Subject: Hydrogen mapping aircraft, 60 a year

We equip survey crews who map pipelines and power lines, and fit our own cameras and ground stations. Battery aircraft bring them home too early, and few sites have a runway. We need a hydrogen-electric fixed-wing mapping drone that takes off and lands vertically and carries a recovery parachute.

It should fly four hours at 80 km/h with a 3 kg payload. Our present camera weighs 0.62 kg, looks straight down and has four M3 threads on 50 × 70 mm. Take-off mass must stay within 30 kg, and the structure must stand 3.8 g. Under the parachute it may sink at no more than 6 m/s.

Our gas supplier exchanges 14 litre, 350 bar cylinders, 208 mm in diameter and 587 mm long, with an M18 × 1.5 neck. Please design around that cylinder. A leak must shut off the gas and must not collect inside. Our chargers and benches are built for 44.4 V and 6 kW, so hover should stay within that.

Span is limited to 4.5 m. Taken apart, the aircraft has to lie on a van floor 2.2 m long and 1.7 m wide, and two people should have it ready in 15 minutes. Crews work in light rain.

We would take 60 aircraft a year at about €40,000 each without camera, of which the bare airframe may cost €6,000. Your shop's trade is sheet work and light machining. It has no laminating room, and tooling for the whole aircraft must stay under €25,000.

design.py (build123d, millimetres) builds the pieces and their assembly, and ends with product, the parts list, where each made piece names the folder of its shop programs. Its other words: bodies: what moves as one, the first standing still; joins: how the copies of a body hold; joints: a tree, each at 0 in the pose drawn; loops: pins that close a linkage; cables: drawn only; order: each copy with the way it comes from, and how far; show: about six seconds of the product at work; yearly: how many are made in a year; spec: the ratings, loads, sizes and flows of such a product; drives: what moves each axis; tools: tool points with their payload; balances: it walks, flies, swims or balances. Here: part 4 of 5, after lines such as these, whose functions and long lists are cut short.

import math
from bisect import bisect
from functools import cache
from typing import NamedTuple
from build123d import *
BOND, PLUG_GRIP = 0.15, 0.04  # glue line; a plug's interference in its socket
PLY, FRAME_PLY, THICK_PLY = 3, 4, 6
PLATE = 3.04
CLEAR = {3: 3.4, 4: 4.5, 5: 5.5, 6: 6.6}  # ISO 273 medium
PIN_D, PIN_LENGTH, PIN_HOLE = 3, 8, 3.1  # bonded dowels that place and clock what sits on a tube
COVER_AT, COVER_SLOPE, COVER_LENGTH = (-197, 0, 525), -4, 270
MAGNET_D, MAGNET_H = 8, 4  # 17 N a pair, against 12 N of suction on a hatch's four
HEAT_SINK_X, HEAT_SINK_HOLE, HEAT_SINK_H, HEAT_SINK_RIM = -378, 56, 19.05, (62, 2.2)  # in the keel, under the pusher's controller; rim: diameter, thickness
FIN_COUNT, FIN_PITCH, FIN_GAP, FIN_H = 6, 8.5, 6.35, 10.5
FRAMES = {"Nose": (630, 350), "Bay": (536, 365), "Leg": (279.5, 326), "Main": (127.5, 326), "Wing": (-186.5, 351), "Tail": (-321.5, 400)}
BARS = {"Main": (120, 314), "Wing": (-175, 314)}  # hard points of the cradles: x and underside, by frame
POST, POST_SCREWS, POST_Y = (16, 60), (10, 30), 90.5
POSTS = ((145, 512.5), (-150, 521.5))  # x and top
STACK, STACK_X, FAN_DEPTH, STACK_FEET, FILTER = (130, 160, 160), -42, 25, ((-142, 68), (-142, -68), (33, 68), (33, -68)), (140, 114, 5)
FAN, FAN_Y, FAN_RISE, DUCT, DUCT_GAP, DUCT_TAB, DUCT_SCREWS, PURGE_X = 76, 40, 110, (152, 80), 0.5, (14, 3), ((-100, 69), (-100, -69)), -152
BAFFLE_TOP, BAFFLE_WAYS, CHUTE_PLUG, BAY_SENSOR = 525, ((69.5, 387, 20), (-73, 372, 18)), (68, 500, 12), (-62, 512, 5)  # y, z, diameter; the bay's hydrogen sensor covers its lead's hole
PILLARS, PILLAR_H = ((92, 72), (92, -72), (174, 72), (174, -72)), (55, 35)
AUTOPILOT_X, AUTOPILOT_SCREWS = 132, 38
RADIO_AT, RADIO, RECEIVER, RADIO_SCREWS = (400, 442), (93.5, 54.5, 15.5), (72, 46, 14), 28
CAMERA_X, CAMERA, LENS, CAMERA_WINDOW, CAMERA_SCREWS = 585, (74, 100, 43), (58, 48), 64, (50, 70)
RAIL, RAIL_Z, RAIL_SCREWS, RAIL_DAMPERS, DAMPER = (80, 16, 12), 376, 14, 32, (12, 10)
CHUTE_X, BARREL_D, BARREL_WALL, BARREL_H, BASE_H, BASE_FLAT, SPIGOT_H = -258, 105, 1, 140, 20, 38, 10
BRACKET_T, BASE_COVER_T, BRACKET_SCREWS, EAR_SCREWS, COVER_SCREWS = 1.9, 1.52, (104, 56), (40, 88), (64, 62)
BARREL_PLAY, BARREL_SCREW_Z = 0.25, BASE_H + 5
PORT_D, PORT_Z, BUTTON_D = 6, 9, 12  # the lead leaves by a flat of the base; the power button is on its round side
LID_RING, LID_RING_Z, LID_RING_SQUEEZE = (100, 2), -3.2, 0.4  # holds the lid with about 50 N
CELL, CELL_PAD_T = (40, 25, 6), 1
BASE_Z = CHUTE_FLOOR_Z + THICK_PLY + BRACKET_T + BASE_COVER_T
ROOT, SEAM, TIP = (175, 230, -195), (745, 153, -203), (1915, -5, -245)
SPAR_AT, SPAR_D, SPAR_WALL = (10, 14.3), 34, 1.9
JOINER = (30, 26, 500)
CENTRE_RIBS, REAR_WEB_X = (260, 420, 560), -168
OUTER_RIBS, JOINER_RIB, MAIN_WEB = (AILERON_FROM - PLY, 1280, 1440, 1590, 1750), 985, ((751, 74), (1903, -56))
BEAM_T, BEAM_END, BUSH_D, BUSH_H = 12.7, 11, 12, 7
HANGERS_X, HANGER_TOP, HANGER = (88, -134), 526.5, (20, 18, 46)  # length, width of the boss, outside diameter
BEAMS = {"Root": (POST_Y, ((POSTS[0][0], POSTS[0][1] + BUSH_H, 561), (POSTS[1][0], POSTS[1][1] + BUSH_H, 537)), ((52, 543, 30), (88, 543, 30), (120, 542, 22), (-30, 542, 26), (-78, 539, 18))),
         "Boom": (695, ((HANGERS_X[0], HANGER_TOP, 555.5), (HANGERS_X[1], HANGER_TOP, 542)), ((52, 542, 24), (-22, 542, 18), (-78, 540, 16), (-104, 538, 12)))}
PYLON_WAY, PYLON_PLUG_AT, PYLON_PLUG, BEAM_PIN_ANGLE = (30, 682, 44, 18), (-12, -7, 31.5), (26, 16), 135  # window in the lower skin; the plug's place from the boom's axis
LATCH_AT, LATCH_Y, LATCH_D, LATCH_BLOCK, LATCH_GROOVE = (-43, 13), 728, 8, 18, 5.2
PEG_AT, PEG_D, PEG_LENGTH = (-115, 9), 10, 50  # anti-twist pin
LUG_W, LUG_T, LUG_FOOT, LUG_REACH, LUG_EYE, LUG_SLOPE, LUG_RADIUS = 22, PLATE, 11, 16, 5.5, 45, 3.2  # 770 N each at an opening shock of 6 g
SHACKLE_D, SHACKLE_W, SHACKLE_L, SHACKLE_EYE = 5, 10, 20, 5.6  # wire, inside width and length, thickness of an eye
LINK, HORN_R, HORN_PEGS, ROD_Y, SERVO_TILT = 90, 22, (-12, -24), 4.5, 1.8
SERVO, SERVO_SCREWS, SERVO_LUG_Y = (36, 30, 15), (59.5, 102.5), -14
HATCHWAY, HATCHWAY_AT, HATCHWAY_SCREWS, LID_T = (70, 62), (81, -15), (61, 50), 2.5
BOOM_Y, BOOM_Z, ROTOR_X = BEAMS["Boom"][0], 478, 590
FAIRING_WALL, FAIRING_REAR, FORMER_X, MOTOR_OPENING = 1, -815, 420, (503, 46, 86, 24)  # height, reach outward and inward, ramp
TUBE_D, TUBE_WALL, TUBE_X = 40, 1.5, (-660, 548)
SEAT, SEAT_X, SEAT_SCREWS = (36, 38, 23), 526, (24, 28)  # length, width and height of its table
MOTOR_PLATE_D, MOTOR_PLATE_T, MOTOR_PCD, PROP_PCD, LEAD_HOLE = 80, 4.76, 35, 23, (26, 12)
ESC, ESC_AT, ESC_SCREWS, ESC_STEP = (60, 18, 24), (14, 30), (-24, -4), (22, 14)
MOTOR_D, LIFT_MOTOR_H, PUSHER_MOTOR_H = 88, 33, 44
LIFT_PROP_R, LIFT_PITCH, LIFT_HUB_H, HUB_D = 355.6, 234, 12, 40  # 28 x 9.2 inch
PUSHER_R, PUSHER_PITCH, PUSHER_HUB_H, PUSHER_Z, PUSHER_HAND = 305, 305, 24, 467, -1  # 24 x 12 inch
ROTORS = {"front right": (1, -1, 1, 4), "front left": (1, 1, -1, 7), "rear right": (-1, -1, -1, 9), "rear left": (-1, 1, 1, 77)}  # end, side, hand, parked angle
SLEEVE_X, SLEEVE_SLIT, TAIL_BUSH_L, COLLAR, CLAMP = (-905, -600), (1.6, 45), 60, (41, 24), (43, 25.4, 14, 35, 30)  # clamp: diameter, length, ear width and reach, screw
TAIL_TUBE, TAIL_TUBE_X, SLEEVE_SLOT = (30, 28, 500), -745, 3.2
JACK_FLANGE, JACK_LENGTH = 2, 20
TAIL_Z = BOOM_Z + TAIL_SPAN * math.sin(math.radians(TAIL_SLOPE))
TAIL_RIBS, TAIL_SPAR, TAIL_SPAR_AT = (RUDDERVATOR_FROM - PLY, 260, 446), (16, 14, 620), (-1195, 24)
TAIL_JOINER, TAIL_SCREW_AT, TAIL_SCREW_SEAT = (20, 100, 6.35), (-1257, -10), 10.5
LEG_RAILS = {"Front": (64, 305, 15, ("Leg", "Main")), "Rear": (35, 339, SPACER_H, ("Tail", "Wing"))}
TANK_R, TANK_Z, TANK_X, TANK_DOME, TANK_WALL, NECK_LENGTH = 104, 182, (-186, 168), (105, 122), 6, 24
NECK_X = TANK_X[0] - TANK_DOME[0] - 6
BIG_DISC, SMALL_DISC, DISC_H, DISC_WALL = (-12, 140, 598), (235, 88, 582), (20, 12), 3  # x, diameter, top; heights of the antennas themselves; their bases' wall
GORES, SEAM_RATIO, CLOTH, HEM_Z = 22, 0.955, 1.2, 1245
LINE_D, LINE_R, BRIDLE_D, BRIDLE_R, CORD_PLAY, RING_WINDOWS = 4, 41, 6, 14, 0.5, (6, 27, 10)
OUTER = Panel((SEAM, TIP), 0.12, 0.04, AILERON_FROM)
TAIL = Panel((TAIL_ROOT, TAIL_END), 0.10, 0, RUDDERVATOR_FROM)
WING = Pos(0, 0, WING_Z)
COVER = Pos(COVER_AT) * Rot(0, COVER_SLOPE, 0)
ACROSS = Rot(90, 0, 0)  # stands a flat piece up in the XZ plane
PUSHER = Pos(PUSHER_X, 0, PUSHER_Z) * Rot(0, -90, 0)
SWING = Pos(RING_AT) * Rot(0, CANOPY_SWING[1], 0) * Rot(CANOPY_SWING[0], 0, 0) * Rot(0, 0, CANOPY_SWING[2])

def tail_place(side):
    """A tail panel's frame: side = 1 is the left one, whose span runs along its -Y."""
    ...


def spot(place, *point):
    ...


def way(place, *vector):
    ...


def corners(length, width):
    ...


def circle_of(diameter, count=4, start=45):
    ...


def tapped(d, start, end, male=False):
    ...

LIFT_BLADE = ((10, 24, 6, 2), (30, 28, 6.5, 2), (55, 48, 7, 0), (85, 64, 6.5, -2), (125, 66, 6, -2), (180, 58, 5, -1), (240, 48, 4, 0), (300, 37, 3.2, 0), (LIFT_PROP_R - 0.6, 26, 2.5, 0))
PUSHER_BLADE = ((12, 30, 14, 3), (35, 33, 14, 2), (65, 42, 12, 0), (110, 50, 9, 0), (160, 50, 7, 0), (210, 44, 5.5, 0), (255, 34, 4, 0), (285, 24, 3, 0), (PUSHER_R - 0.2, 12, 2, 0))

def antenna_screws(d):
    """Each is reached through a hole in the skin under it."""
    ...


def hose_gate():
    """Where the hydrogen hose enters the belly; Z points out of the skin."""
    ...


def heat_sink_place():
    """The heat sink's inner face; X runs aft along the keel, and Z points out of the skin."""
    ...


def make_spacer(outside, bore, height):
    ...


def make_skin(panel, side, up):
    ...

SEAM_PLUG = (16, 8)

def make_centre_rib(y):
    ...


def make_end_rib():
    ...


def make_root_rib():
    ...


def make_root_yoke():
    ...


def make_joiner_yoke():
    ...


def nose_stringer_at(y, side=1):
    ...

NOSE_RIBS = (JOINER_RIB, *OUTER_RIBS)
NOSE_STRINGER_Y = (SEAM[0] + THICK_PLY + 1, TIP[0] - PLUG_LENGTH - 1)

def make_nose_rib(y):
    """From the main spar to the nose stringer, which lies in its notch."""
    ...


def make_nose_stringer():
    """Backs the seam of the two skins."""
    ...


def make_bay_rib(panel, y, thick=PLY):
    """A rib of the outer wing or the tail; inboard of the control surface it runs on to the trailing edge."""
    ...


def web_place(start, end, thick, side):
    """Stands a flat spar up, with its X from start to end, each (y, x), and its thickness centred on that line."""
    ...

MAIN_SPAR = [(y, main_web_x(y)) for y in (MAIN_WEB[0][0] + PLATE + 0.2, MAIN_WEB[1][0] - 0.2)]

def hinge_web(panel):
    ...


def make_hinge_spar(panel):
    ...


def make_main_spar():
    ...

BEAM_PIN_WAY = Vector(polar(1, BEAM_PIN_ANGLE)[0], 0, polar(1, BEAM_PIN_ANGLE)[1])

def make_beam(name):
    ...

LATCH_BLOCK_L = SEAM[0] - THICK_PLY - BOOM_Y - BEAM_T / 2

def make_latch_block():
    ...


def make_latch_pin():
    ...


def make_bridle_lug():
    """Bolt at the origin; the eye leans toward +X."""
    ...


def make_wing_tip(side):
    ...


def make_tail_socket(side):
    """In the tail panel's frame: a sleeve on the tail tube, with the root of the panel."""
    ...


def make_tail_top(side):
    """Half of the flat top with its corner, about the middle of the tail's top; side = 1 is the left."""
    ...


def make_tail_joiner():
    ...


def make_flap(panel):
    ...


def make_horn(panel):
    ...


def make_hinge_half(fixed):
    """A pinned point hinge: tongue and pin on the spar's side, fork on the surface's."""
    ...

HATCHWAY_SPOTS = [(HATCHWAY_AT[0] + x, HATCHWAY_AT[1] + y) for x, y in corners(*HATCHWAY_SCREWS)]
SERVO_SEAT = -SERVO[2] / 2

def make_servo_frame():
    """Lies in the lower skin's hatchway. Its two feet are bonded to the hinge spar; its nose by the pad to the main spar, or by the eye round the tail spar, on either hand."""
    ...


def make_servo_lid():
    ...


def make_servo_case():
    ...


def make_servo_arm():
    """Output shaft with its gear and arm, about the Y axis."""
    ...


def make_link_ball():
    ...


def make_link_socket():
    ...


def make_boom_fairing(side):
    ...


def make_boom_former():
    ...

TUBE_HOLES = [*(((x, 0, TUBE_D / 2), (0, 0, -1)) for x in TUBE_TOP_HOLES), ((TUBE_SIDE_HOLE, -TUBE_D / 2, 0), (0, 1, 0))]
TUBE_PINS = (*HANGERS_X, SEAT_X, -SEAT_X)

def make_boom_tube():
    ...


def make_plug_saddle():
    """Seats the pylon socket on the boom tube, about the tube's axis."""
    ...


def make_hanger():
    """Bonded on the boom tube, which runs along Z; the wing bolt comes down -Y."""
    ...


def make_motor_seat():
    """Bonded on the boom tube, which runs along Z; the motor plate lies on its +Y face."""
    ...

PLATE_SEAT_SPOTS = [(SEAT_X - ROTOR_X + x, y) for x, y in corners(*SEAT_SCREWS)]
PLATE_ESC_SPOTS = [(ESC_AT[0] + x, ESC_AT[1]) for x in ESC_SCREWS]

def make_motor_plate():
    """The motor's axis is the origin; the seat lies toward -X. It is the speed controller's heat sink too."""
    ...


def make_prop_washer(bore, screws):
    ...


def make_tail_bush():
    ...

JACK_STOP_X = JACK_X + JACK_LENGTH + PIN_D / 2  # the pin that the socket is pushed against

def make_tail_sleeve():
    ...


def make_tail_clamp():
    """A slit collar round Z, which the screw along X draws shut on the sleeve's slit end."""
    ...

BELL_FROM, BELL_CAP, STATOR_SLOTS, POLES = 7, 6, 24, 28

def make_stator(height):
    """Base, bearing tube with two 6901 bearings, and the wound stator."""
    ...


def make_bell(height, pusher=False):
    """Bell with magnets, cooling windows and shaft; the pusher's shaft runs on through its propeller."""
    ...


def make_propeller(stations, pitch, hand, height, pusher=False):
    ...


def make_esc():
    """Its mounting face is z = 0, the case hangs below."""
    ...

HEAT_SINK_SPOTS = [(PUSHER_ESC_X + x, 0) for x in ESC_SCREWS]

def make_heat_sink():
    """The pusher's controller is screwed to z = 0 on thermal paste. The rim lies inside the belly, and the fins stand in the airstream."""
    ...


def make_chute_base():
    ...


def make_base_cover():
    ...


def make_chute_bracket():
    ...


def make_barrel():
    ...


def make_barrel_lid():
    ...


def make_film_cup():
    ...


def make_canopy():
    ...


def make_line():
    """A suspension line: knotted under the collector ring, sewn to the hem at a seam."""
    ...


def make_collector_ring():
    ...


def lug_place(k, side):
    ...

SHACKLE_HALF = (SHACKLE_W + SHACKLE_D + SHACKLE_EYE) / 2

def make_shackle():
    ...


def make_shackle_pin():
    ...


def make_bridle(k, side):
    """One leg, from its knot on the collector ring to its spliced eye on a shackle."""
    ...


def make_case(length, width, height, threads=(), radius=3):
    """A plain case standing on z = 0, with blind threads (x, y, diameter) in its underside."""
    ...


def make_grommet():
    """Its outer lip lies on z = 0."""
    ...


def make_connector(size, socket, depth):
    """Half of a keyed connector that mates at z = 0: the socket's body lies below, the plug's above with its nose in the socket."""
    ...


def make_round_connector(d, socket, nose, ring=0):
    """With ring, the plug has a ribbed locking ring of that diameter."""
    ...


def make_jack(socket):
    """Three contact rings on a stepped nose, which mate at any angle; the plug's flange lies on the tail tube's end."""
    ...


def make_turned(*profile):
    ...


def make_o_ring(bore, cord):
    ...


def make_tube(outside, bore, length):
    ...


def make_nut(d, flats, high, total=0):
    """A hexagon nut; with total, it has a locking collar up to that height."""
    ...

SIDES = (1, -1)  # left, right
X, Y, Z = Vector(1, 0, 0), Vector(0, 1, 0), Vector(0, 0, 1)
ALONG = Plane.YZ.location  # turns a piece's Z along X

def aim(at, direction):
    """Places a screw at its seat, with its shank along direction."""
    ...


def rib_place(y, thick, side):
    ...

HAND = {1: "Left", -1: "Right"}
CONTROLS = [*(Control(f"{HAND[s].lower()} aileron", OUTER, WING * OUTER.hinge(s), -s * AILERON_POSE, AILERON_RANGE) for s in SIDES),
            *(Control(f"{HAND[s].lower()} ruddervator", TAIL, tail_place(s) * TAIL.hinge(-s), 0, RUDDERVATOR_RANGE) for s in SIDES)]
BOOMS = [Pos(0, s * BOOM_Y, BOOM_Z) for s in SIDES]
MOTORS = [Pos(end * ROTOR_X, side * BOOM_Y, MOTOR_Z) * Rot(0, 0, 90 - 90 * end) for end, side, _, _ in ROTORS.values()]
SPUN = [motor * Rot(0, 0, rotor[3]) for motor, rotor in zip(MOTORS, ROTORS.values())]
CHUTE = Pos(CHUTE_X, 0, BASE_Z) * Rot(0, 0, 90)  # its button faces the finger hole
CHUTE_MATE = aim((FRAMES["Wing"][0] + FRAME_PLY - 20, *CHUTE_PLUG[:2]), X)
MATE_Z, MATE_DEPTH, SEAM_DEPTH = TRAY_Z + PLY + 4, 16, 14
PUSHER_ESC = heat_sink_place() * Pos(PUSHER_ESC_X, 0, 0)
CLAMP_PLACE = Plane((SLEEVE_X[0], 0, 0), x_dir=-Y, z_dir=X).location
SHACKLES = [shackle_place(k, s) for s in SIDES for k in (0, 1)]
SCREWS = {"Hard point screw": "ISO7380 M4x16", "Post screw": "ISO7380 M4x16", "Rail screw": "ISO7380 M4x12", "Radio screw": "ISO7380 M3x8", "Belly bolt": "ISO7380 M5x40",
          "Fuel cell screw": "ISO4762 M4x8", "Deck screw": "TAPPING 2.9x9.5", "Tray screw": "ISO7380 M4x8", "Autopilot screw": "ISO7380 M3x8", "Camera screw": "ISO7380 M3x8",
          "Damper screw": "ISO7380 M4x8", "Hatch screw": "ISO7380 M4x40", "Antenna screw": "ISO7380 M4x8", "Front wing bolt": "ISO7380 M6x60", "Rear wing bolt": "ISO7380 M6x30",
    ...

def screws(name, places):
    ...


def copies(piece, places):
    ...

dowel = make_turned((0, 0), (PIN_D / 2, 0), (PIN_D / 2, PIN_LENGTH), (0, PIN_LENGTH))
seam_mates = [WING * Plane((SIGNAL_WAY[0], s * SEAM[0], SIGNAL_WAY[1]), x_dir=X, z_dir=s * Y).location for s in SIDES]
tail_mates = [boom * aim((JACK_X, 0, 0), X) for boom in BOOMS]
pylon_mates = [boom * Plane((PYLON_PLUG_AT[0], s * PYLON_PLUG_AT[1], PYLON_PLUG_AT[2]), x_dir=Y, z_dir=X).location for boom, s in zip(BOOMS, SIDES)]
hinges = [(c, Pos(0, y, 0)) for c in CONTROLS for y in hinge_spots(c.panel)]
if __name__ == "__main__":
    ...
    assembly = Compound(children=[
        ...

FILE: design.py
        *copies(make_beam("Boom"), [WING * rib_place(BOOM_Y - BEAM_T / 2, BEAM_T, s) for s in SIDES]),  # Boom beam
        *copies(make_centre_rib(CENTRE_RIBS[0]), [WING * rib_place(CENTRE_RIBS[0], PLY, s) for s in SIDES]),  # Centre rib A
        *copies(make_centre_rib(CENTRE_RIBS[1]), [WING * rib_place(CENTRE_RIBS[1], PLY, s) for s in SIDES]),  # Centre rib B
        *copies(make_centre_rib(CENTRE_RIBS[2]), [WING * rib_place(CENTRE_RIBS[2], PLY, s) for s in SIDES]),  # Centre rib C
        *copies(make_end_rib(), [WING * rib_place(SEAM[0] - THICK_PLY, THICK_PLY, s) for s in SIDES]),  # End rib
        *copies(make_latch_block(), [WING * Pos(LATCH_AT[0], s * (BOOM_Y + (BEAM_T + LATCH_BLOCK_L) / 2), LATCH_AT[1] - LATCH_BLOCK / 2) * Rot(0, 0, 90 - 90 * s) for s in SIDES]),  # Latch block
        *screws("Latch screw", [WING * Pos(LATCH_AT[0], s * LATCH_Y, LATCH_AT[1] + LATCH_D / 2 - 1.5 + 10) for s in SIDES]),  # Latch screw
        *copies(make_connector(SEAM_PLUG, True, SEAM_DEPTH), seam_mates),  # Seam socket
        *copies(make_spacer(BUSH_D, CLEAR[6], BUSH_H), [Pos(x, s * POST_Y, top) for s in SIDES for x, top in POSTS] + [lug_place(k, s) * Pos(0, 0, -BUSH_H) for s in SIDES for k in (0, 1)]),  # Wing bush
        *screws("Front wing bolt", [Pos(POSTS[0][0], s * POST_Y, BEAMS["Root"][1][0][2]) for s in SIDES]),  # Front wing bolt
        *screws("Rear wing bolt", [Pos(POSTS[1][0], s * POST_Y, BEAMS["Root"][1][1][2]) for s in SIDES]),  # Rear wing bolt
        *copies(make_bridle_lug(), [lug_place(k, s) for s in SIDES for k in (0, 1)]),  # Bridle lug
        *screws("Front boom bolt", [lug_place(0, s) * Pos(0, 0, LUG_T) for s in SIDES]),  # Front boom bolt
        *screws("Rear boom bolt", [lug_place(1, s) * Pos(0, 0, LUG_T) for s in SIDES]),  # Rear boom bolt
        *copies(make_shackle(), SHACKLES),  # Shackle
        *copies(make_shackle_pin(), SHACKLES),  # Shackle pin
        WING * make_skin(OUTER, 1, 1),  # Left wing upper skin-1
        WING * make_skin(OUTER, 1, -1),  # Left wing lower skin-1
        WING * make_skin(OUTER, -1, 1),  # Right wing upper skin-1
        WING * make_skin(OUTER, -1, -1),  # Right wing lower skin-1
        WING * make_wing_tip(1),  # Left wing tip-1
        WING * make_wing_tip(-1),  # Right wing tip-1
        *copies(make_main_spar(), [WING * web_place(*MAIN_SPAR, PLATE, s) for s in SIDES]),  # Main spar
        *copies(make_hinge_spar(OUTER), [WING * web_place(*hinge_web(OUTER), THICK_PLY, s) for s in SIDES]),  # Aileron spar
        *copies(make_root_rib(), [WING * rib_place(SEAM[0], THICK_PLY, s) for s in SIDES]),  # Root rib
        *copies(make_bay_rib(OUTER, JOINER_RIB, THICK_PLY), [WING * rib_place(JOINER_RIB, THICK_PLY, s) for s in SIDES]),  # Joiner rib
        *copies(make_root_yoke(), [WING * rib_place(SEAM[0] + THICK_PLY, PLATE, s) for s in SIDES]),  # Root yoke
        *copies(make_joiner_yoke(), [WING * rib_place(JOINER_RIB - PLATE, PLATE, s) for s in SIDES]),  # Joiner yoke
        *copies(make_nose_rib(NOSE_RIBS[0]), [WING * rib_place(NOSE_RIBS[0], PLY, s) for s in SIDES]),  # Nose rib A
        *copies(make_nose_rib(NOSE_RIBS[1]), [WING * rib_place(NOSE_RIBS[1], PLY, s) for s in SIDES]),  # Nose rib B
        *copies(make_nose_rib(NOSE_RIBS[2]), [WING * rib_place(NOSE_RIBS[2], PLY, s) for s in SIDES]),  # Nose rib C
        *copies(make_nose_rib(NOSE_RIBS[3]), [WING * rib_place(NOSE_RIBS[3], PLY, s) for s in SIDES]),  # Nose rib D
        *copies(make_nose_rib(NOSE_RIBS[4]), [WING * rib_place(NOSE_RIBS[4], PLY, s) for s in SIDES]),  # Nose rib E
        *copies(make_nose_rib(NOSE_RIBS[5]), [WING * rib_place(NOSE_RIBS[5], PLY, s) for s in SIDES]),  # Nose rib F
        *copies(make_nose_stringer(), [WING * aim(a, a - b) for a, b in ([nose_stringer_at(y, s) for y in NOSE_STRINGER_Y] for s in SIDES)]),  # Nose stringer
        *copies(make_bay_rib(OUTER, OUTER_RIBS[0]), [WING * rib_place(OUTER_RIBS[0], PLY, s) for s in SIDES]),  # Wing rib A
        *copies(make_bay_rib(OUTER, OUTER_RIBS[1]), [WING * rib_place(OUTER_RIBS[1], PLY, s) for s in SIDES]),  # Wing rib B
        *copies(make_bay_rib(OUTER, OUTER_RIBS[2]), [WING * rib_place(OUTER_RIBS[2], PLY, s) for s in SIDES]),  # Wing rib C
        *copies(make_bay_rib(OUTER, OUTER_RIBS[3]), [WING * rib_place(OUTER_RIBS[3], PLY, s) for s in SIDES]),  # Wing rib D
        *copies(make_bay_rib(OUTER, OUTER_RIBS[4]), [WING * rib_place(OUTER_RIBS[4], PLY, s) for s in SIDES]),  # Wing rib E
        *copies(make_tube(*JOINER), [WING * aim((SPAR_AT[0], s * (SEAM[0] - JOINER[2] / 2), SPAR_AT[1]), -s * Y) for s in SIDES]),  # Wing joiner
        *copies(make_tube(PEG_D, PEG_D - 4, PEG_LENGTH), [WING * aim((PEG_AT[0], s * (SEAM[0] - PEG_LENGTH / 2), PEG_AT[1]), -s * Y) for s in SIDES]),  # Anti-twist pin
        *copies(make_latch_pin(), [WING * aim((LATCH_AT[0], s * (SEAM[0] + THICK_PLY), LATCH_AT[1]), s * Y) for s in SIDES]),  # Latch pin
        *copies(make_connector(SEAM_PLUG, False, SEAM_DEPTH), seam_mates),  # Seam plug
        *copies(make_flap(OUTER), [c.flap for c in CONTROLS[:2]]),  # Aileron
        *copies(make_flap(TAIL), [c.flap for c in CONTROLS[2:]]),  # Ruddervator
        *copies(make_horn(OUTER), [c.flap for c in CONTROLS[:2]]),  # Aileron horn
        *copies(make_horn(TAIL), [c.flap for c in CONTROLS[2:]]),  # Ruddervator horn
        *copies(make_hinge_half(True), [c.hinge * at for c, at in hinges]),  # Hinge tongue
        *copies(make_hinge_half(False), [c.flap * at for c, at in hinges]),  # Hinge fork
        *copies(make_servo_frame(), [c.servo for c in CONTROLS]),  # Servo frame
        *copies(make_servo_lid(), [c.servo for c in CONTROLS]),  # Servo lid
        *copies(make_servo_case(), [c.servo for c in CONTROLS]),  # Servo case
        *copies(make_servo_arm(), [c.arm for c in CONTROLS]),  # Servo arm
        *screws("Servo screw", [c.servo * aim((x, SERVO_LUG_Y + 2, 0), -Y) for c in CONTROLS for x in SERVO_SCREWS]),  # Servo screw
        *screws("Servo lid screw", [c.servo * aim((*p, SERVO_SEAT - LID_T), Z) for c in CONTROLS for p in HATCHWAY_SPOTS]),  # Servo lid screw
        *copies(make_link_ball(), [c.rod * Pos(x, 0, 0) * ACROSS for c in CONTROLS for x in (0, LINK)]),  # Link ball
        *copies(make_link_socket(), [c.rod * end * ACROSS for c in CONTROLS for end in (Pos(), Pos(LINK, 0, 0) * Rot(0, 180, 0))]),  # Link socket
        *copies(make_turned((0, 20 - LINK), (1.5, 20 - LINK), (1.5, 0), (0, 0)), [c.rod * aim((10, 0, 0), X) for c in CONTROLS]),  # Pushrod
        *copies(make_nut(3, 5.5, 2.4), [c.rod * aim((x, 0, 0), along) for c in CONTROLS for x, along in ((20, -X), (LINK - 20, X))]),  # Jam nut
        *screws("Arm screw", [c.rod * aim((LINK, 3, 0), -Y) for c in CONTROLS]),  # Arm screw
        *screws("Horn screw", [c.rod * aim((0, 3, 0), -Y) for c in CONTROLS]),  # Horn screw
        *copies(make_nut(3, 5.5, 2.4, 4), [c.rod * aim((0, -6, 0), Y) for c in CONTROLS]),  # Horn nut
        *copies(make_boom_tube(), BOOMS),  # Boom tube
        *copies(dowel, [boom * aim((x, TUBE_D / 2 + 3 - PIN_LENGTH, 0), -Y) for boom in BOOMS for x in TUBE_PINS] + [boom * aim((JACK_STOP_X, SPAR_D / 2 - PIN_LENGTH, 0), -Y) for boom in BOOMS]),  # Locating pin
        *copies(make_plug_saddle(), [boom * Pos(PYLON_PLUG_AT[0], 0, 0) for boom in BOOMS]),  # Plug saddle
        *copies(make_connector(PYLON_PLUG, True, SEAM_DEPTH), pylon_mates),  # Pylon socket
        *copies(make_connector(PYLON_PLUG, False, SEAM_DEPTH), pylon_mates),  # Pylon plug
        *copies(make_grommet(), [boom * aim(*hole) for boom in BOOMS for hole in TUBE_HOLES] + [hose_gate()]),  # Grommet
        *copies(make_hanger(), [boom * Pos(x - HANGER[0] / 2, 0, 0) * ALONG for boom in BOOMS for x in HANGERS_X]),  # Boom hanger
        *copies(make_boom_former(), [boom * Pos(end * FORMER_X - THICK_PLY / 2, 0, 0) * ALONG for boom in BOOMS for end in SIDES]),  # Boom former
        *copies(make_boom_fairing(1), [Pos(0, s * BOOM_Y, 0) for s in SIDES]),  # Left boom fairing
        *copies(make_boom_fairing(-1), [Pos(0, s * BOOM_Y, 0) for s in SIDES]),  # Right boom fairing
        *copies(make_motor_seat(), [Pos(end * SEAT_X - SEAT[0] / 2, side * BOOM_Y, BOOM_Z) * ALONG for end, side, _, _ in ROTORS.values()]),  # Motor seat
        *copies(make_motor_plate(), [motor * Pos(0, 0, -MOTOR_PLATE_T) for motor in MOTORS]),  # Motor plate
        *screws("Seat screw", [motor * Pos(*p) for motor in MOTORS for p in PLATE_SEAT_SPOTS]),  # Seat screw
        *copies(make_esc(), [motor * Pos(*ESC_AT, -MOTOR_PLATE_T) for motor in MOTORS] + [PUSHER_ESC]),  # Speed controller
        *screws("Controller screw", [motor * Pos(*p) for motor in MOTORS for p in PLATE_ESC_SPOTS]),  # Controller screw
        heat_sink_place() * make_heat_sink(),  # Heat sink-1
        *screws("Pusher controller screw", [heat_sink_place() * Pos(*p, HEAT_SINK_H - FIN_H) for p in HEAT_SINK_SPOTS]),  # Pusher controller screw
        *copies(make_stator(LIFT_MOTOR_H), MOTORS),  # Lift motor stator
        *copies(make_bell(LIFT_MOTOR_H), SPUN),  # Lift motor bell
        *screws("Motor screw", [motor * aim((*p, -MOTOR_PLATE_T), Z) for motor in MOTORS for p in circle_of(MOTOR_PCD)]),  # Motor screw
        *screws("Firewall screw", [PUSHER * aim((*p, -PLATE), Z) for p in circle_of(MOTOR_PCD)]),  # Firewall screw
        *copies(make_propeller(LIFT_BLADE, LIFT_PITCH, 1, LIFT_HUB_H), [p * Pos(0, 0, LIFT_MOTOR_H) for p, r in zip(SPUN, ROTORS.values()) if r[2] > 0]),  # Anticlockwise propeller
        *copies(make_propeller(LIFT_BLADE, LIFT_PITCH, -1, LIFT_HUB_H), [p * Pos(0, 0, LIFT_MOTOR_H) for p, r in zip(SPUN, ROTORS.values()) if r[2] < 0]),  # Clockwise propeller
        *copies(make_prop_washer(10, True), [p * Pos(0, 0, LIFT_MOTOR_H + LIFT_HUB_H) for p in SPUN]),  # Propeller washer
        *screws("Propeller screw", [place * Pos(*p, LIFT_MOTOR_H + LIFT_HUB_H + PLATE) for place in SPUN for p in circle_of(PROP_PCD)]),  # Propeller screw
        PUSHER * make_stator(PUSHER_MOTOR_H),  # Pusher motor stator-1
        PUSHER * make_bell(PUSHER_MOTOR_H, True),  # Pusher motor bell-1
        PUSHER * Pos(0, 0, PUSHER_MOTOR_H + PUSHER_HUB_H) * Rot(180, 0, 0) * make_propeller(PUSHER_BLADE, PUSHER_PITCH, PUSHER_HAND, PUSHER_HUB_H, True),  # Pusher propeller-1
        PUSHER * Pos(0, 0, PUSHER_MOTOR_H + PUSHER_HUB_H) * make_prop_washer(10.5, False),  # Pusher washer-1
        PUSHER * Pos(0, 0, PUSHER_MOTOR_H + PUSHER_HUB_H + PLATE) * make_nut(10, 16, 8.4, 11.4),  # Pusher nut-1
        *copies(make_tail_bush(), [boom * Pos(TUBE_X[0], 0, 0) * ALONG for boom in BOOMS]),  # Tail bush
        *copies(make_tail_sleeve(), BOOMS),  # Tail sleeve
        *copies(make_spacer(COLLAR[0], SPAR_D + 2 * BOND, COLLAR[1]), [boom * aim((FAIRING_REAR - 0.5, 0, 0), X) for boom in BOOMS]),  # Fairing collar
        *copies(make_tail_clamp(), [boom * CLAMP_PLACE for boom in BOOMS]),  # Tail clamp
        *screws("Clamp screw", [boom * CLAMP_PLACE * aim((CLAMP[2] / 2, CLAMP[4], CLAMP[1] / 2), -X) for boom in BOOMS]),  # Clamp screw
        *copies(make_jack(True), tail_mates),  # Boom socket
        *copies(make_jack(False), tail_mates),  # Tail plug
        *copies(make_tube(*TAIL_TUBE), [mate * Pos(0, 0, JACK_FLANGE) for mate in tail_mates]),  # Tail tube
        tail_place(1) * make_tail_socket(-1),  # Left tail root-1
        tail_place(-1) * make_tail_socket(1),  # Right tail root-1
        tail_place(1) * make_skin(TAIL, -1, 1),  # Left tail upper skin-1
        tail_place(1) * make_skin(TAIL, -1, -1),  # Left tail lower skin-1
        tail_place(-1) * make_skin(TAIL, 1, 1),  # Right tail upper skin-1
        tail_place(-1) * make_skin(TAIL, 1, -1),  # Right tail lower skin-1
        *copies(make_tube(*TAIL_SPAR), [tail_place(s) * aim((TAIL_SPAR_AT[0], -s * TAIL_SPAR_AT[1], 0), s * Y) for s in SIDES]),  # Tail spar
        *copies(make_hinge_spar(TAIL), [tail_place(s) * web_place(*hinge_web(TAIL), THICK_PLY, -s) for s in SIDES]),  # Ruddervator spar
        *copies(make_bay_rib(TAIL, TAIL_RIBS[0]), [tail_place(s) * rib_place(TAIL_RIBS[0], PLY, -s) for s in SIDES]),  # Tail rib A
        *copies(make_bay_rib(TAIL, TAIL_RIBS[1]), [tail_place(s) * rib_place(TAIL_RIBS[1], PLY, -s) for s in SIDES]),  # Tail rib B
        *copies(make_bay_rib(TAIL, TAIL_RIBS[2]), [tail_place(s) * rib_place(TAIL_RIBS[2], PLY, -s) for s in SIDES]),  # Tail rib C
        Pos(0, 0, TAIL_Z) * make_tail_top(1),  # Left tail top-1
        Pos(0, 0, TAIL_Z) * make_tail_top(-1),  # Right tail top-1
        Pos(TAIL_SCREW_AT[0], 0, TAIL_Z - TAIL_JOINER[2] / 2) * make_tail_joiner(),  # Tail joiner-1
        *screws("Tail screw", [Pos(*TAIL_SCREW_AT, TAIL_Z + TAIL_SCREW_SEAT)]),  # Tail screw
        CHUTE * make_chute_base(),  # Parachute base-1
        CHUTE * Pos(0, 0, -BASE_COVER_T) * make_base_cover(),  # Base cover-1
        CHUTE * Pos(0, 0, -BASE_COVER_T - BRACKET_T) * make_chute_bracket(),  # Parachute bracket-1
        CHUTE * Pos(0, 0, BASE_H) * make_barrel(),  # Barrel-1
        CHUTE * Pos(0, 0, BASE_H + BARREL_H) * make_barrel_lid(),  # Barrel lid-1
        CHUTE * Pos(0, 0, BASE_H + BARREL_H + LID_RING_Z) * make_o_ring(*LID_RING),  # Lid ring-1
        CHUTE_MATE * make_round_connector(CHUTE_PLUG[2], True, 8),  # Parachute socket-1
        CHUTE_MATE * make_round_connector(CHUTE_PLUG[2], False, 8, 16),  # Parachute plug-1
        CHUTE * Pos(0, 0, BASE_H + SPIGOT_H) * make_film_cup(),  # Insulating film-1
        CHUTE * Pos(0, 0, BASE_H + 1) * make_turned((0, 0), (45.2, 0), (45.2, 8), (0, 8)),  # Gas generator-1
        CHUTE * Pos(0, 0, BASE_H - 2) * Rot(180, 0, 0) * make_case(60, 44, 4, radius=2),  # Trigger board-1
        CHUTE * make_case(*CELL[:2], CELL_PAD_T, radius=0.5),  # Cell pad-1
        CHUTE * Pos(0, 0, CELL_PAD_T) * make_case(*CELL, radius=2),  # Trigger cell-1
        CHUTE * aim((BARREL_D / 2, 0, PORT_Z), -X) * make_turned((0, -14), (BUTTON_D / 2, -14), (BUTTON_D / 2, 0), (7, 0), (7, 1), (4.5, 1.5), (4.5, 0.8), (0, 0.8)),  # Power button-1
        *screws("Base cover screw", [CHUTE * aim((*p, -BASE_COVER_T), Z) for p in corners(*COVER_SCREWS)]),  # Base cover screw
        *screws("Ear screw", [CHUTE * aim((*p, -BASE_COVER_T - BRACKET_T), Z) for p in corners(*EAR_SCREWS)]),  # Ear screw
        *screws("Barrel screw", [CHUTE * aim((*p, BARREL_SCREW_Z), (-p[0], -p[1], 0)) for p in circle_of(BARREL_D)]),  # Barrel screw
        *screws("Bracket screw", [CHUTE * Pos(*p, -BASE_COVER_T) for p in corners(*BRACKET_SCREWS)]),  # Bracket screw
        Pos() * make_bridle(0, 1),  # Front left bridle-1
        Pos() * make_bridle(1, 1),  # Rear left bridle-1
        Pos() * make_bridle(0, -1),  # Front right bridle-1
        Pos() * make_bridle(1, -1),  # Rear right bridle-1
        SWING * make_collector_ring(),  # Collector ring-1
        *copies(make_line(), [SWING * Rot(0, 0, 720 * k / GORES) for k in range(GORES // 2)]),  # Suspension line
        SWING * Pos(0, 0, HEM_Z) * make_canopy(),  # Canopy-1
    ])

# ---------------------------------------------------------------- Pieces

PAINT, GREY, BLACK, DYED = "#d5d9e0 paint", "#b4b9c2 paint", "black plastic", "black anodised aluminium"
MOTOR_BLACK, TANK_GREY = "#1a1b1e paint", "#8d939b paint"
AL, AL_HARD = "aluminium 6061-T6", "aluminium 7075-T6"


def made(material, finish, *names):
    return {name: {"folder": name.lower().replace(" ", "_"), "material": material, "finish": finish} for name in names}


def bought(what, finish, grams, material=None, threads=None, **more):
    return {"bought": what, "finish": finish, "grams": grams, **({"material": material} if material else {}), **({"threads": threads} if threads else {}), **more}


def blind(d, spots, z=0, depth=7):
    return [tapped(d, (*p, z), (*p, z + depth)) for p in spots]


def in_line(reach):
    return [(s * reach, 0) for s in SIDES]


def pillar(height):
    return bought(f"hexagon pillar M4 x {height}, male-female", "aluminium", height // 10 + 1, AL, [tapped(4, (0, 0, 0), (0, 0, -6), True), tapped(4, (0, 0, height), (0, 0, height - 9))])


LIFT_MOTOR = "brushless outrunner motor 8120, 150 rpm/V, 12S, 50 A, 3.4 kW peak, with Hall parking sensor"
PUSHER_MOTOR = "brushless outrunner motor 8130, 160 rpm/V, 12S, 2.5 kW peak"
SERVO_UNIT, HINGE_UNIT, LINK_UNIT = "sealed digital wing servo 7.4 V, 2 N m, steel gears 300:1", "pinned point hinge 4 mm", "ball link M3"
NECK_THREAD = {"d": 18, "pitch": 1.5}
SKINS = [f"{hand} {panel} {face} skin" for panel in ("wing", "tail") for hand in HAND.values() for face in ("upper", "lower")]
BRIDLES = [f"{end} {hand} bridle" for hand in ("left", "right") for end in ("Front", "Rear")]
PIECES = {
    **made("ABS", PAINT, "Left fuselage shell", "Right fuselage shell", "Front hatch", "Parachute cover", "Centre upper skin", "Centre lower skin", *SKINS, "Left boom fairing", "Right boom fairing"),
    **made("PA12", PAINT, "Nose cone", "Tail cap", "Wing cover", "Left wing tip", "Right wing tip", "Left tail root", "Right tail root", "Left tail top", "Right tail top", "Servo lid"),
    **made("PA12", "#8d939b plastic", "Cradle"),
    **made("PA12", BLACK, "Power deck", "Fan duct", "Altimeter housing", "Survey antenna base", "Compass antenna base", "Aileron horn", "Ruddervator horn", "Servo frame", "Parachute base", "Barrel lid"),
    **made("PA12", BLACK, "Left exhaust stub", "Right exhaust stub", "Cover ledge", "Plug saddle"),
    **made("plywood", "birch", *(f"{name} frame" for name in FRAMES), "Longeron", "Floor", "Parachute floor", "Hatch sill", "Hatch frame", "Cover sill", "Cover frame", "Avionics tray"),
    **made("plywood", "birch", "Centre rear spar", *(f"Centre rib {k}" for k in "ABC"), "End rib", "Root rib", "Joiner rib", *(f"Wing rib {k}" for k in "ABCDE"), "Aileron spar"),
    **made("plywood", "birch", "Boom former", "Ruddervator spar", *(f"Tail rib {k}" for k in "ABC"), *(f"Nose rib {k}" for k in "ABCDEF"), "Tail stringer"),
    **made("spruce", "spruce", "Nose stringer"),
    **made("spruce", PAINT, "Aileron", "Ruddervator"),
    **made(AL, "aluminium", "Hard point", "Leg rail", "Wing post", "Payload rail", "Latch post", "Belly spacer", "Front leg spacer", "Wing bush", "Latch block", "Root beam"),
    **made(AL, "aluminium", "Camera plate", "Boom tube", "Boom hanger", "Motor seat", "Tail bush", "Tail joiner", "Parachute bracket"),
    **made(AL, DYED, "Firewall", "Propeller washer", "Pusher washer", "Tail clamp", "Collector ring", "Barrel", "Base cover", "Heat sink"),
    **made(AL, PAINT, "Motor plate", "Tail sleeve", "Fairing collar"),
    **made(AL_HARD, "aluminium", "Centre spar", "Boom beam", "Main spar", "Root yoke", "Joiner yoke"),
    **made(AL_HARD, GREY, "Front leg bow", "Rear leg bow"),
    **made("stainless steel 304", "stainless steel", "Bridle lug", "Latch pin"),
    **made("copper", "copper", "Bus bar"),
    **made("foam", "black rubber", "Hatch gasket"),
    **made("FR4", "green plastic", "Power board"),
    **{name: {"bought": size} for name, size in SCREWS.items()},
    "Horn nut": {"bought": "ISO10511 M3"}, "Jam nut": {"bought": "ISO4032 M3"}, "Pusher nut": {"bought": "ISO7040 M10"}, "Pushrod": {"bought": f"ROD M3x{LINK - 20}"},
    "Sill magnet": {"bought": f"MAGNET {MAGNET_D}x{MAGNET_H}"}, "Hatch magnet": {"bought": f"MAGNET {MAGNET_D}x{MAGNET_H}"},
    "Band nut": {"bought": "ISO7040 M5"}, "Terminal nut": {"bought": "ISO4032 M6"}, "Locating pin": {"bought": f"ISO2338 {PIN_D}x{PIN_LENGTH}"},
    "Shackle": bought("forged D-shackle 5 mm, breaking load 8 kN", "stainless steel", 11, "stainless steel 304", blind(SHACKLE_D, [(0, 0)], -SHACKLE_HALF, SHACKLE_EYE)),
    "Shackle pin": bought("screw pin M5 of a D-shackle", "stainless steel", 4, "stainless steel 304", [tapped(SHACKLE_D, (0, 0, -SHACKLE_HALF), (0, 0, 7 - SHACKLE_HALF), True)]),
    "Straight lug": bought("tinned crimp ring terminal M6", "zinc steel", 7, "copper"), "Angled lug": bought("tinned crimp ring terminal M6, 90 degrees", "zinc steel", 7, "copper"),
    "T-nut": bought("drive-in T-nut M4", "zinc steel", 1.5, "mild steel S235", blind(4, [(0, 0)], -1, PLY + 1)),
    "Lower pillar": pillar(PILLAR_H[0]), "Upper pillar": pillar(PILLAR_H[1]),
    "Damper": bought("vibration mount 12 x 10, M4 male-female", "black rubber", 4, None, [tapped(4, (0, 0, 0), (0, 0, -8), True), *blind(4, [(0, 0)], DAMPER[1], -6)]),
    "Pitot tube": bought("pitot-static tube 6 mm", "#c9ccd2 paint", 12, AL),
    "Airspeed sensor": bought("differential pressure sensor 5 V", BLACK, 10),
    "Hydrogen cylinder": bought("type IV hydrogen cylinder 14 l, 350 bar", TANK_GREY, 3600, None, [{"male": False, **NECK_THREAD, "from": [NECK_X, 0, 0], "to": [NECK_X + NECK_LENGTH, 0, 0]}]),
    "Regulator": bought("hydrogen regulator 350 to 0.7 bar with fill port, thermal relief and shut-off solenoid 12 V, M18 x 1.5", "aluminium", 200, AL, [{"male": True, **NECK_THREAD, "from": [0, 0, 0], "to": [0, 0, NECK_LENGTH - 2]}]),
    "Cylinder band": bought("rubber-coated band clamp 20 mm wide for gas cylinders, with two eyes and a spring-loaded T-bolt", TANK_GREY, 75, flexible=True),
    "Cradle pad": bought("self-adhesive rubber strip 1 mm", "black rubber", 3, "rubber"),
    "Fuel cell": bought("air-cooled PEM fuel cell 1.2 kW, 36 to 56 V, with two fans, purge valve and controller", "dark grey plastic", 2400, None, blind(3, DUCT_SCREWS, STACK[2], -7)),
    "Intake filter": bought("self-adhesive open-cell air filter mat 5 mm", "black rubber", 3, "foam"),
    "Hybrid converter": bought("buck-boost fuel cell converter and 12S charger, 30 to 60 V in, 49.8 V 24 A out, reverse blocking", "aluminium", 260, None, blind(3, in_line(RADIO_SCREWS))),
    "Hydrogen sensor": bought("self-adhesive hydrogen leak sensor 5 V with alarm output", BLACK, 6),
    "Lift battery": bought("lithium-polymer pack 6S 22.2 V 12 Ah 30C with protection board and thermistor", "#26282c plastic", 1650),
    "Battery plug": bought("keyed battery plug 300 A", "yellow plastic", 28),
    "Battery strap": bought("hook-and-loop strap 20 mm", BLACK, 9, "fabric", flexible=True),
    "Contactor": bought("sealed DC contactor 60 V 350 A, coil 12 V 3 W", BLACK, 140),
    "Main fuse": bought("bolt-down fuse 58 V 250 A in a holder with Hall current sensor", BLACK, 55),
    "Fuel cell fuse": bought("two-way fuse holder 58 V with fuses of 40 A and 7.5 A", BLACK, 25),
    "Fuse block": bought("five-way distribution block 58 V with bolt-down fuses of 70 A", BLACK, 110),
    "Autopilot": bought("autopilot 5 V 3 W with three inertial units and two barometers", "dark grey plastic", 75, None, blind(3, in_line(AUTOPILOT_SCREWS))),
    "Data radio": bought("data and video radio 12 V 6.5 W", "dark grey plastic", 98, None, blind(3, in_line(RADIO_SCREWS))),
    "Satellite receiver": bought("RTK satellite receiver 5 V 1.5 W", "dark grey plastic", 45, None, blind(3, in_line(RADIO_SCREWS))),
    "Radio antenna": bought("self-adhesive dipole antenna 1.4 GHz", BLACK, 10),
    "Survey antenna": bought("survey satellite antenna 140 mm", BLACK, 130, None, blind(4, antenna_screws(BIG_DISC[1]))),
    "Compass antenna": bought("satellite antenna with compass 88 mm", BLACK, 45, None, blind(4, antenna_screws(SMALL_DISC[1]))),
    "Laser altimeter": bought("laser altimeter 100 m, 5 V 1 W", BLACK, 35),
    "Mapping camera": bought("full-frame mapping camera 12 V 8 W with 35 mm lens", BLACK, 620, None, blind(3, corners(*CAMERA_SCREWS), depth=-7)),
    "Wing socket": bought("keyed panel socket, 4 power contacts 80 A and 10 signal contacts 5 A", "yellow plastic", 20),
    "Wing plug": bought("keyed plug, 4 power contacts 80 A and 10 signal contacts 5 A", "yellow plastic", 20),
    "Pylon socket": bought("keyed socket, 4 power contacts 80 A and 7 signal contacts 5 A", "yellow plastic", 12),
    "Pylon plug": bought("keyed plug, 4 power contacts 80 A and 7 signal contacts 5 A", "yellow plastic", 12),
    "Seam socket": bought("keyed panel socket, 3 contacts 5 A", BLACK, 2), "Seam plug": bought("keyed panel plug, 3 contacts 5 A", BLACK, 2),
    "Boom socket": bought("blind-mate socket, 3 concentric contacts 5 A", BLACK, 12), "Tail plug": bought("blind-mate plug, 3 concentric contacts 5 A", BLACK, 10),
    "Parachute socket": bought("waterproof panel socket, 5 contacts", BLACK, 4), "Parachute plug": bought("waterproof plug with locking ring, 5 contacts", BLACK, 4),
    "Grommet": bought("cable grommet for a 16 mm hole", "black rubber", 0.6, "rubber"), "Lid ring": {"bought": f"ORING {LID_RING[0]}x{LID_RING[1]}", "material": "silicone"},
    "Arming socket": bought("arming switch socket 16 mm", BLACK, 7), "Arming plug": bought("arming plug with two bridges", "red plastic", 5),
    "Wing joiner": bought("carbon tube 30 x 26 x 500", BLACK, 136), "Anti-twist pin": bought("carbon tube 10 x 6 x 50", BLACK, 4),

    "Tail tube": bought("carbon tube 30 x 28 x 500", BLACK, 71), "Tail spar": bought("carbon tube 16 x 14 x 620", BLACK, 45),
    "Hinge tongue": bought(HINGE_UNIT, "white plastic", 0.3, "PA6"), "Hinge fork": bought(HINGE_UNIT, "white plastic", 0.3, "PA6"),
    "Servo case": bought(SERVO_UNIT, BLACK, 38), "Servo arm": bought(SERVO_UNIT, "aluminium", 5, AL, [tapped(3, (0, 1.5, -HORN_R), (0, -2.5, -HORN_R))]),
    "Link ball": bought(LINK_UNIT, "brass", 0.6), "Link socket": bought(LINK_UNIT, BLACK, 0.6, "PA6", [tapped(3, (20, 0, 0), (9, 0, 0))]),
    "Speed controller": bought("brushless speed controller 12S 120 A with electric brake", "dark grey plastic", 90, None, blind(3, [(x, 0) for x in ESC_SCREWS], depth=-7)),
    "Lift motor stator": bought(LIFT_MOTOR, MOTOR_BLACK, 340, None, blind(4, circle_of(MOTOR_PCD))),
    "Lift motor bell": bought(LIFT_MOTOR, MOTOR_BLACK, 200, None, blind(3, circle_of(PROP_PCD), LIFT_MOTOR_H, -BELL_CAP)),
    "Pusher motor stator": bought(PUSHER_MOTOR, MOTOR_BLACK, 400, None, blind(4, circle_of(MOTOR_PCD))),
    "Pusher motor bell": bought(PUSHER_MOTOR, MOTOR_BLACK, 250, None, [tapped(10, (0, 0, PUSHER_MOTOR_H + PUSHER_HUB_H), (0, 0, PUSHER_MOTOR_H + PUSHER_HUB_H + 16), True)]),
    "Anticlockwise propeller": bought("carbon propeller 28 x 9.2, anticlockwise", "#4a4e56 plastic", 85),
    "Clockwise propeller": bought("carbon propeller 28 x 9.2, clockwise", "#4a4e56 plastic", 85),
    "Pusher propeller": bought("wooden pusher propeller 24 x 12", "#b9814f paint", 120, "beech"),
    "Insulating film": bought("heat-insulating film cup", "white plastic", 20), "Gas generator": bought("gas generator with electric igniter", "dark grey plastic", 40),
    "Trigger board": bought("parachute trigger module 5 V, 100 Hz, with buzzer", "green plastic", 15),
    "Trigger cell": bought("rechargeable lithium-polymer cell 3.7 V 380 mAh with protection and thermistor", "silver plastic", 11),
    "Cell pad": bought("double-sided foam tape 1 mm", "black rubber", 0.3, "foam"), "Power button": bought("sealed push button 12 mm", "stainless steel", 5),
    **{name: bought(f"aramid cord {BRIDLE_D} mm with a spliced eye", "#efe6b0 plastic", 24, "fabric") for name in BRIDLES},
    "Suspension line": bought(f"braided polyethylene cord {LINE_D} mm", "#8a8a8c plastic", 7, "fabric"), "Canopy": bought("ripstop nylon parachute canopy of 22 gores", "#e4e4e6 plastic", 240, "fabric"),
}


def each(name, *numbers):
    """Copies by number: one number is a count, two are the first and the last."""
    first, last = numbers if len(numbers) == 2 else (1, *numbers)
    return [f"{name}-{k}" for k in range(first, last + 1)]


def nth(name, k, count):
    """The copies of the k-th of several like groups, each of which has count."""
    return each(name, count * (k - 1) + 1, count * k)


def joined(how, pieces, *others):
    return [[a, b, how] for a in ([pieces] if isinstance(pieces, str) else pieces) for b in others]


def paired(how, first, second):
    return [[a, b, how] for a, b in zip(first, second)]


# ---------------------------------------------------------------- Bodies and joints

def flap_of(k):
    name = "Aileron" if k < 3 else "Ruddervator"
    return f"{name}-{2 - k % 2}", f"{name} horn-{2 - k % 2}"


PROPELLERS = ("Anticlockwise propeller-1", "Clockwise propeller-1", "Clockwise propeller-2", "Anticlockwise propeller-2")
BODIES = {"airframe": ["Floor-1"], "pusher": ["Pusher motor bell-1", "Pusher propeller-1", "Pusher washer-1", "Pusher nut-1"],
          "cover": ["Parachute cover-1", "Cover frame-1", *each("Hatch magnet", 5, 8)], "lid": ["Barrel lid-1", "Lid ring-1"], "pack": ["Insulating film-1"]}
JOINTS = [{"name": "pusher", "type": "hinge", "on": "airframe", "moves": "pusher", "at": spot(PUSHER, 0, 0, PUSHER_MOTOR_H), "axis": [1, 0, 0]},
          {"name": "cover", "type": "slide", "on": "airframe", "moves": "cover", "at": [CHUTE_X, 0, COVER_AT[2]], "axis": way(COVER, 0, 0, 1), "range": [0, 260], "loose": True},
          {"name": "lid", "type": "slide", "on": "airframe", "moves": "lid", "at": [CHUTE_X, 0, BASE_Z + BASE_H + BARREL_H], "axis": [0, 0, 1], "range": [0, 200], "after": {"cover": 260}, "loose": True},
          {"name": "ejection", "type": "slide", "on": "airframe", "moves": "pack", "at": [CHUTE_X, 0, BASE_Z + BASE_H + BARREL_H / 2], "axis": [0, 0, 1], "range": [0, BARREL_H],
           "after": {"cover": 260, "lid": 200}, "comes_out": True, "holds_by": "load"}]
DRIVES = [{"joint": "pusher", "by": ["Pusher motor stator-1", "Pusher motor bell-1"], "rated": 1.5, "peak": 3.5, "speed": 6500 * 6}]
LOOPS = []
for k, (name, motor) in enumerate(zip(ROTORS, MOTORS), 1):
    BODIES[f"{name} rotor"] = [f"Lift motor bell-{k}", PROPELLERS[k - 1], f"Propeller washer-{k}", *nth("Propeller screw", k, 4)]
    JOINTS.append({"name": f"{name} rotor", "type": "hinge", "on": "airframe", "moves": f"{name} rotor", "at": spot(motor, 0, 0, LIFT_MOTOR_H / 2), "axis": [0, 0, 1]})
    DRIVES.append({"joint": f"{name} rotor", "by": [f"Lift motor stator-{k}", f"Lift motor bell-{k}"], "rated": 3.2, "peak": 5.2, "speed": 5200 * 6})
for k, c in enumerate(CONTROLS, 1):
    axis, travel = way(c.hinge, 0, 1, 0), [limit - c.pose for limit in c.travel]
    BODIES[f"{c.name} arm"] = [f"Servo arm-{k}", f"Arm screw-{k}", f"Link ball-{2 * k}"]
    BODIES[f"{c.name} rod"] = [f"Pushrod-{k}", *nth("Link socket", k, 2), *nth("Jam nut", k, 2)]
    BODIES[f"{c.name} surface"] = [*flap_of(k), *nth("Hinge fork", k, 3), f"Link ball-{2 * k - 1}", f"Horn screw-{k}", f"Horn nut-{k}"]
    JOINTS += [{"name": c.name, "type": "hinge", "on": "airframe", "moves": f"{c.name} arm", "at": spot(c.arm, 0, -8, 0), "axis": axis, "range": travel},
               {"name": f"{c.name} link", "type": "hinge", "on": f"{c.name} arm", "moves": f"{c.name} rod", "at": spot(c.rod, LINK, 0, 0), "axis": axis},
               {"name": f"{c.name} hinge", "type": "hinge", "on": "airframe", "moves": f"{c.name} surface", "at": spot(c.hinge, 0, 0, 0), "axis": axis}]
    LOOPS.append({"between": [f"{c.name} rod", f"{c.name} surface"], "at": spot(c.rod, 0, 0, 0), "axis": axis})
    DRIVES.append({"joint": c.name, "by": [f"Servo case-{k}", f"Servo arm-{k}"], "rated": 1, "peak": 2, "speed": 400})

# ---------------------------------------------------------------- Joins

SHELLS, CENTRE_SKINS = ("Left fuselage shell-1", "Right fuselage shell-1"), ("Centre upper skin-1", "Centre lower skin-1")
STUBS = [f"{hand} exhaust stub-1" for hand in HAND.values()]
JOINS = [
    *joined("glue", [*(f"{name} frame-1" for name in FRAMES), "Tail cap-1", "Nose cone-1", "Hatch sill-1", "Cover sill-1", "Altimeter housing-1", "Compass antenna base-1", "Heat sink-1"], *SHELLS),
    *joined("glue", SHELLS[0], SHELLS[1], "Arming socket-1"), *paired("glue", each("Longeron", 2), SHELLS),
    *joined("glue", [f"{name} frame-1" for name in FRAMES if name != "Tail"], *each("Longeron", 2)),
    *joined("glue", "Floor-1", "Bay frame-1", "Leg frame-1", "Main frame-1", *each("Hard point", 2)), *joined("glue", "Parachute floor-1", "Wing frame-1", *each("Leg rail", 3, 4)),
    *paired("glue", each("Hard point", 2), [f"{name} frame-1" for name in BARS]),
    *(join for k, rails in enumerate(LEG_RAILS.values(), 1) for join in joined("glue", nth("Leg rail", k, 2), *(f"{name} frame-1" for name in rails[3]))),
    *joined("glue", each("Tail stringer", 2), "Tail cap-1", "Tail frame-1", "Wing frame-1"), *paired("glue", each("Tail stringer", 2), SHELLS),
    *paired("glue", STUBS, SHELLS), *paired("glue", STUBS, each("Longeron", 2)), ["Intake filter-1", "Fuel cell-1", "glue"], ["Hydrogen sensor-1", "Hatch sill-1", "glue"], ["Hydrogen sensor-2", "Wing frame-1", "glue"],
    # Their prongs hold the T-nuts, and aren't drawn
    *joined("press", each("T-nut", 8) + each("T-nut", 15, 18), "Floor-1"), *joined("press", each("T-nut", 9, 12), "Parachute floor-1"), *joined("press", each("T-nut", 13, 14), "Hatch sill-1"),
    *joined("glue", "Hatch sill-1", "Hatch gasket-1", *each("Sill magnet", 4)), *joined("glue", "Cover sill-1", "Tail frame-1", *each("Sill magnet", 5, 8)),
    *joined("glue", "Hatch frame-1", "Front hatch-1", *each("Hatch magnet", 4), *each("Latch post", 2)), *joined("glue", "Cover frame-1", "Parachute cover-1", *each("Hatch magnet", 5, 8)),
    ["Pitot tube-1", "Nose cone-1", "glue"], ["Airspeed sensor-1", "Nose frame-1", "glue"], ["Radio antenna-1", "Longeron-1", "glue"],
    ["Survey antenna base-1", "Wing cover-1", "glue"], ["Cover ledge-1", CENTRE_SKINS[0], "glue"], ["Parachute socket-1", "Wing frame-1", "glue"],
    ["Arming plug-1", "Arming socket-1", "press"], ["Parachute plug-1", "Parachute socket-1", "press"],  # a bayonet and a threaded ring lock these two
    *paired("glue", each("Cradle pad", 2), each("Cradle", 2)), *joined("clamp", each("Cylinder band", 2), "Hydrogen cylinder-1"),
    # The straps close by hook and loop
    *joined("tie", each("Battery strap", 2), "Floor-1", *each("Lift battery", 2)), *paired("press", each("Battery plug", 2), each("Lift battery", 2)),
    *joined("glue", each("Wing socket", 2), "Avionics tray-1"), *paired("press", each("Wing plug", 2), each("Wing socket", 2)),
    *joined("glue", [*(f"Centre rib {r}-{k}" for r in "ABC" for k in (1, 2)), *each("End rib", 2)], "Centre spar-1", *CENTRE_SKINS),
    *joined("glue", each("Root beam", 2) + each("Boom beam", 2), "Centre spar-1"), *joined("glue", "Centre rear spar-1", *CENTRE_SKINS), [*CENTRE_SKINS, "glue"],
    *joined("glue", "Cell pad-1", "Base cover-1", "Trigger cell-1"), *joined("glue", "Parachute base-1", "Gas generator-1", "Trigger board-1", "Power button-1"),  # generator and board are taped, to be changed
    ["Tail joiner-1", "Left tail top-1", "glue"],
    *joined("tie", [f"{name}-1" for name in BRIDLES] + each("Suspension line", GORES // 2), "Collector ring-1"), *paired("tie", [f"{name}-1" for name in BRIDLES], each("Shackle", 4)),
    *paired("linked", each("Shackle pin", 4), each("Bridle lug", 4)),
    *joined("sew", each("Suspension line", GORES // 2), "Canopy-1"),
]
for k, hand in enumerate(HAND.values(), 1):
    wing, tail = ([f"{hand} {panel} {face} skin-1" for face in ("upper", "lower")] for panel in ("wing", "tail"))
    tube, root, top = f"Boom tube-{k}", f"{hand} tail root-1", f"{hand} tail top-1"
    JOINS += [
        *joined("glue", f"Latch block-{k}", f"Boom beam-{k}", f"End rib-{k}"), [f"Seam socket-{k}", f"End rib-{k}", "glue"],
        *paired("glue", nth("Locating pin", k, 2), [f"Root beam-{k}", f"Boom beam-{k}"]), [f"Locating pin-{12 + k}", f"Tail sleeve-{k}", "glue"],
        *paired("glue", nth("Locating pin", k + 1, 4), [*nth("Boom hanger", k, 2), f"Motor seat-{3 - k}", f"Motor seat-{5 - k}"]),
        *joined("glue", f"Plug saddle-{k}", tube, f"Pylon socket-{k}"), [f"Pylon plug-{k}", f"Pylon socket-{k}", "press"],
        *joined("glue", [f"Root yoke-{k}", f"Joiner yoke-{k}"], f"Wing joiner-{k}", f"Main spar-{k}"), [f"Root yoke-{k}", f"Root rib-{k}", "glue"], [f"Joiner yoke-{k}", f"Joiner rib-{k}", "glue"],
        *joined("glue", [f"Nose rib {r}-{k}" for r in "ABCDEF"], f"Main spar-{k}", f"Nose stringer-{k}", *wing),
        *joined("glue", nth("Wing bush", k, 2), f"Root beam-{k}"), *joined("glue", nth("Wing bush", k + 2, 2), f"Boom beam-{k}"),
        *joined("glue", [f"{name}-{k}" for name in ("Main spar", "Aileron spar", "Root rib", "Joiner rib", *(f"Wing rib {r}" for r in "ABCDE"))] + [f"{hand} wing tip-1"], *wing), [*wing, "glue"],
        *joined("glue", f"Root rib-{k}", f"Wing joiner-{k}", f"Anti-twist pin-{k}", f"Latch pin-{k}", f"Seam plug-{k}", f"Main spar-{k}"), *joined("glue", f"Joiner rib-{k}", f"Wing joiner-{k}", f"Main spar-{k}"),
        *joined("glue", f"Aileron spar-{k}", f"Servo frame-{k}", *nth("Hinge tongue", k, 3)), *joined("glue", f"Ruddervator spar-{k}", f"Servo frame-{k + 2}", *nth("Hinge tongue", k + 2, 3)),
        [f"Servo frame-{k}", f"Main spar-{k}", "glue"], [f"Servo frame-{k + 2}", f"Tail spar-{k}", "glue"],
        *joined("glue", tube, *nth("Boom hanger", k, 2), *nth("Boom former", k, 2), f"Motor seat-{3 - k}", f"Motor seat-{5 - k}", f"Tail bush-{k}"),
        *joined("glue", nth("Boom former", k, 2), f"Left boom fairing-{k}", f"Right boom fairing-{k}"), [f"Left boom fairing-{k}", f"Right boom fairing-{k}", "glue"],
        *joined("glue", f"Tail sleeve-{k}", f"Tail bush-{k}", f"Fairing collar-{k}", f"Boom socket-{k}"), *joined("clamp", f"Tail sleeve-{k}", f"Tail clamp-{k}", f"Tail tube-{k}"),
        *joined("glue", f"Tail tube-{k}", f"Tail plug-{k}", root), *joined("glue", f"Tail spar-{k}", root, top, *(f"Tail rib {r}-{k}" for r in "ABC")),
        *joined("glue", [root, top, f"Ruddervator spar-{k}", *(f"Tail rib {r}-{k}" for r in "ABC")], *tail), [*tail, "glue"],
    ]
for k in range(1, 5):
    JOINS += joined("glue", flap_of(k)[0], flap_of(k)[1], *nth("Hinge fork", k, 3))


# ---------------------------------------------------------------- Order of assembly

def put(names, direction=None, travel=None):
    names = [names] if isinstance(names, str) else list(names)
    return {"put": names, **({"from": list(direction), "travel": travel} if direction is not None else {})}


def singly(names, direction, travel):
    return [put(name, direction, travel) for name in names]


def carried(name, *moves):
    return {"put": [name], "path": [list(move) for move in moves]}


def tied(names):
    return {"put": list(names), "in_place": "tied"}


def aside(name, steps, direction=None, travel=None):
    """Builds a group aside, and puts it in if a way is given."""
    return [{"group": name, "steps": steps}, *([put(f"@{name}", direction, travel)] if direction is not None else [])]


def frame_steps(k, name, direction, *more):
    out = X * math.copysign(1, BARS[name][0])
    return aside(f"{name} frame", [put(f"{name} frame-1"), put(f"Hard point-{k}", -out, 20), put(nth("Hard point screw", k, 2), out, 25), *more], direction, 260)


def longeron_steps(k, s):
    units, more = (["Data radio-1", "Radio antenna-1"], []) if s > 0 else (["Satellite receiver-1", "Hybrid converter-1"], each("Converter screw", 2))
    return aside(f"longeron {k}", [put(f"Longeron-{k}"), put([*nth("Wing post", k, 2), f"Payload rail-{k}", *units], -s * Y, 30),
                                   put([*nth("Post screw", k, 4), *nth("Rail screw", k, 2), *nth("Radio screw", k, 2), *more], s * Y, 25)], Z, 260)


def control_steps(k):
    """Hinges, surface, servo and linkage, on a closed wing or tail panel."""
    c, (flap, horn) = CONTROLS[k - 1], flap_of(k)
    along, down = Vector(way(c.hinge, 0, 1, 0)), way(c.servo, 0, 0, -1)
    rod_end = lambda n, out: [put(f"Jam nut-{n}", out, 20), *aside(f"ball link {n}", [put([f"Link socket-{n}", f"Link ball-{n}"])], out, 20)]
    return [*(put([tongue, fork], way(c.hinge, -1, 0, 0), 70) for tongue, fork in zip(nth("Hinge tongue", k, 3), nth("Hinge fork", k, 3))),
            *aside(f"{c.name} surface", [put(flap), put(horn, way(c.flap, 0, 0, -1), 15)], way(c.flap, -1, 0, 0), 70),
            *aside(f"{c.name} servo", [put(f"Servo lid-{k}"), put([f"Servo case-{k}", f"Servo arm-{k}"], way(c.servo, 0, 0, 1), 45), put(nth("Servo screw", k, 2), along, 40)], down, 45),
            put(nth("Servo lid screw", k, 4), down, 25),
            *aside(f"{c.name} linkage", [put(f"Pushrod-{k}"), *(step for n, s in ((2 * k - 1, -1), (2 * k, 1)) for step in rod_end(n, way(c.rod, s, 0, 0)))], down, 30),
            put([f"Arm screw-{k}", f"Horn screw-{k}"], along, 25), put(f"Horn nut-{k}", -along, 15)]


def centre_wing_steps():
    steps = [put("Centre spar-1")]
    for k, s in enumerate(SIDES, 1):
        steps += [*singly([f"Root beam-{k}", *(f"Centre rib {r}-{k}" for r in "ABC"), f"Boom beam-{k}"], s * Y, 700), put(f"Latch block-{k}", s * Y, 60), put(f"End rib-{k}", s * Y, 20), put(f"Seam socket-{k}", s * Y, 25)]
    return [*steps, put(each("Locating pin", 4), BEAM_PIN_WAY, 40), put("Centre rear spar-1", -X, 60), put(CENTRE_SKINS[1], -Z, 70),
            *aside("centre upper skin", [put(CENTRE_SKINS[0]), put("Cover ledge-1", -Z, 60)], Z, 70), put(each("Wing bush", 4), -Z, 30), put(each("Wing bush", 5, 8), Z, 30)]
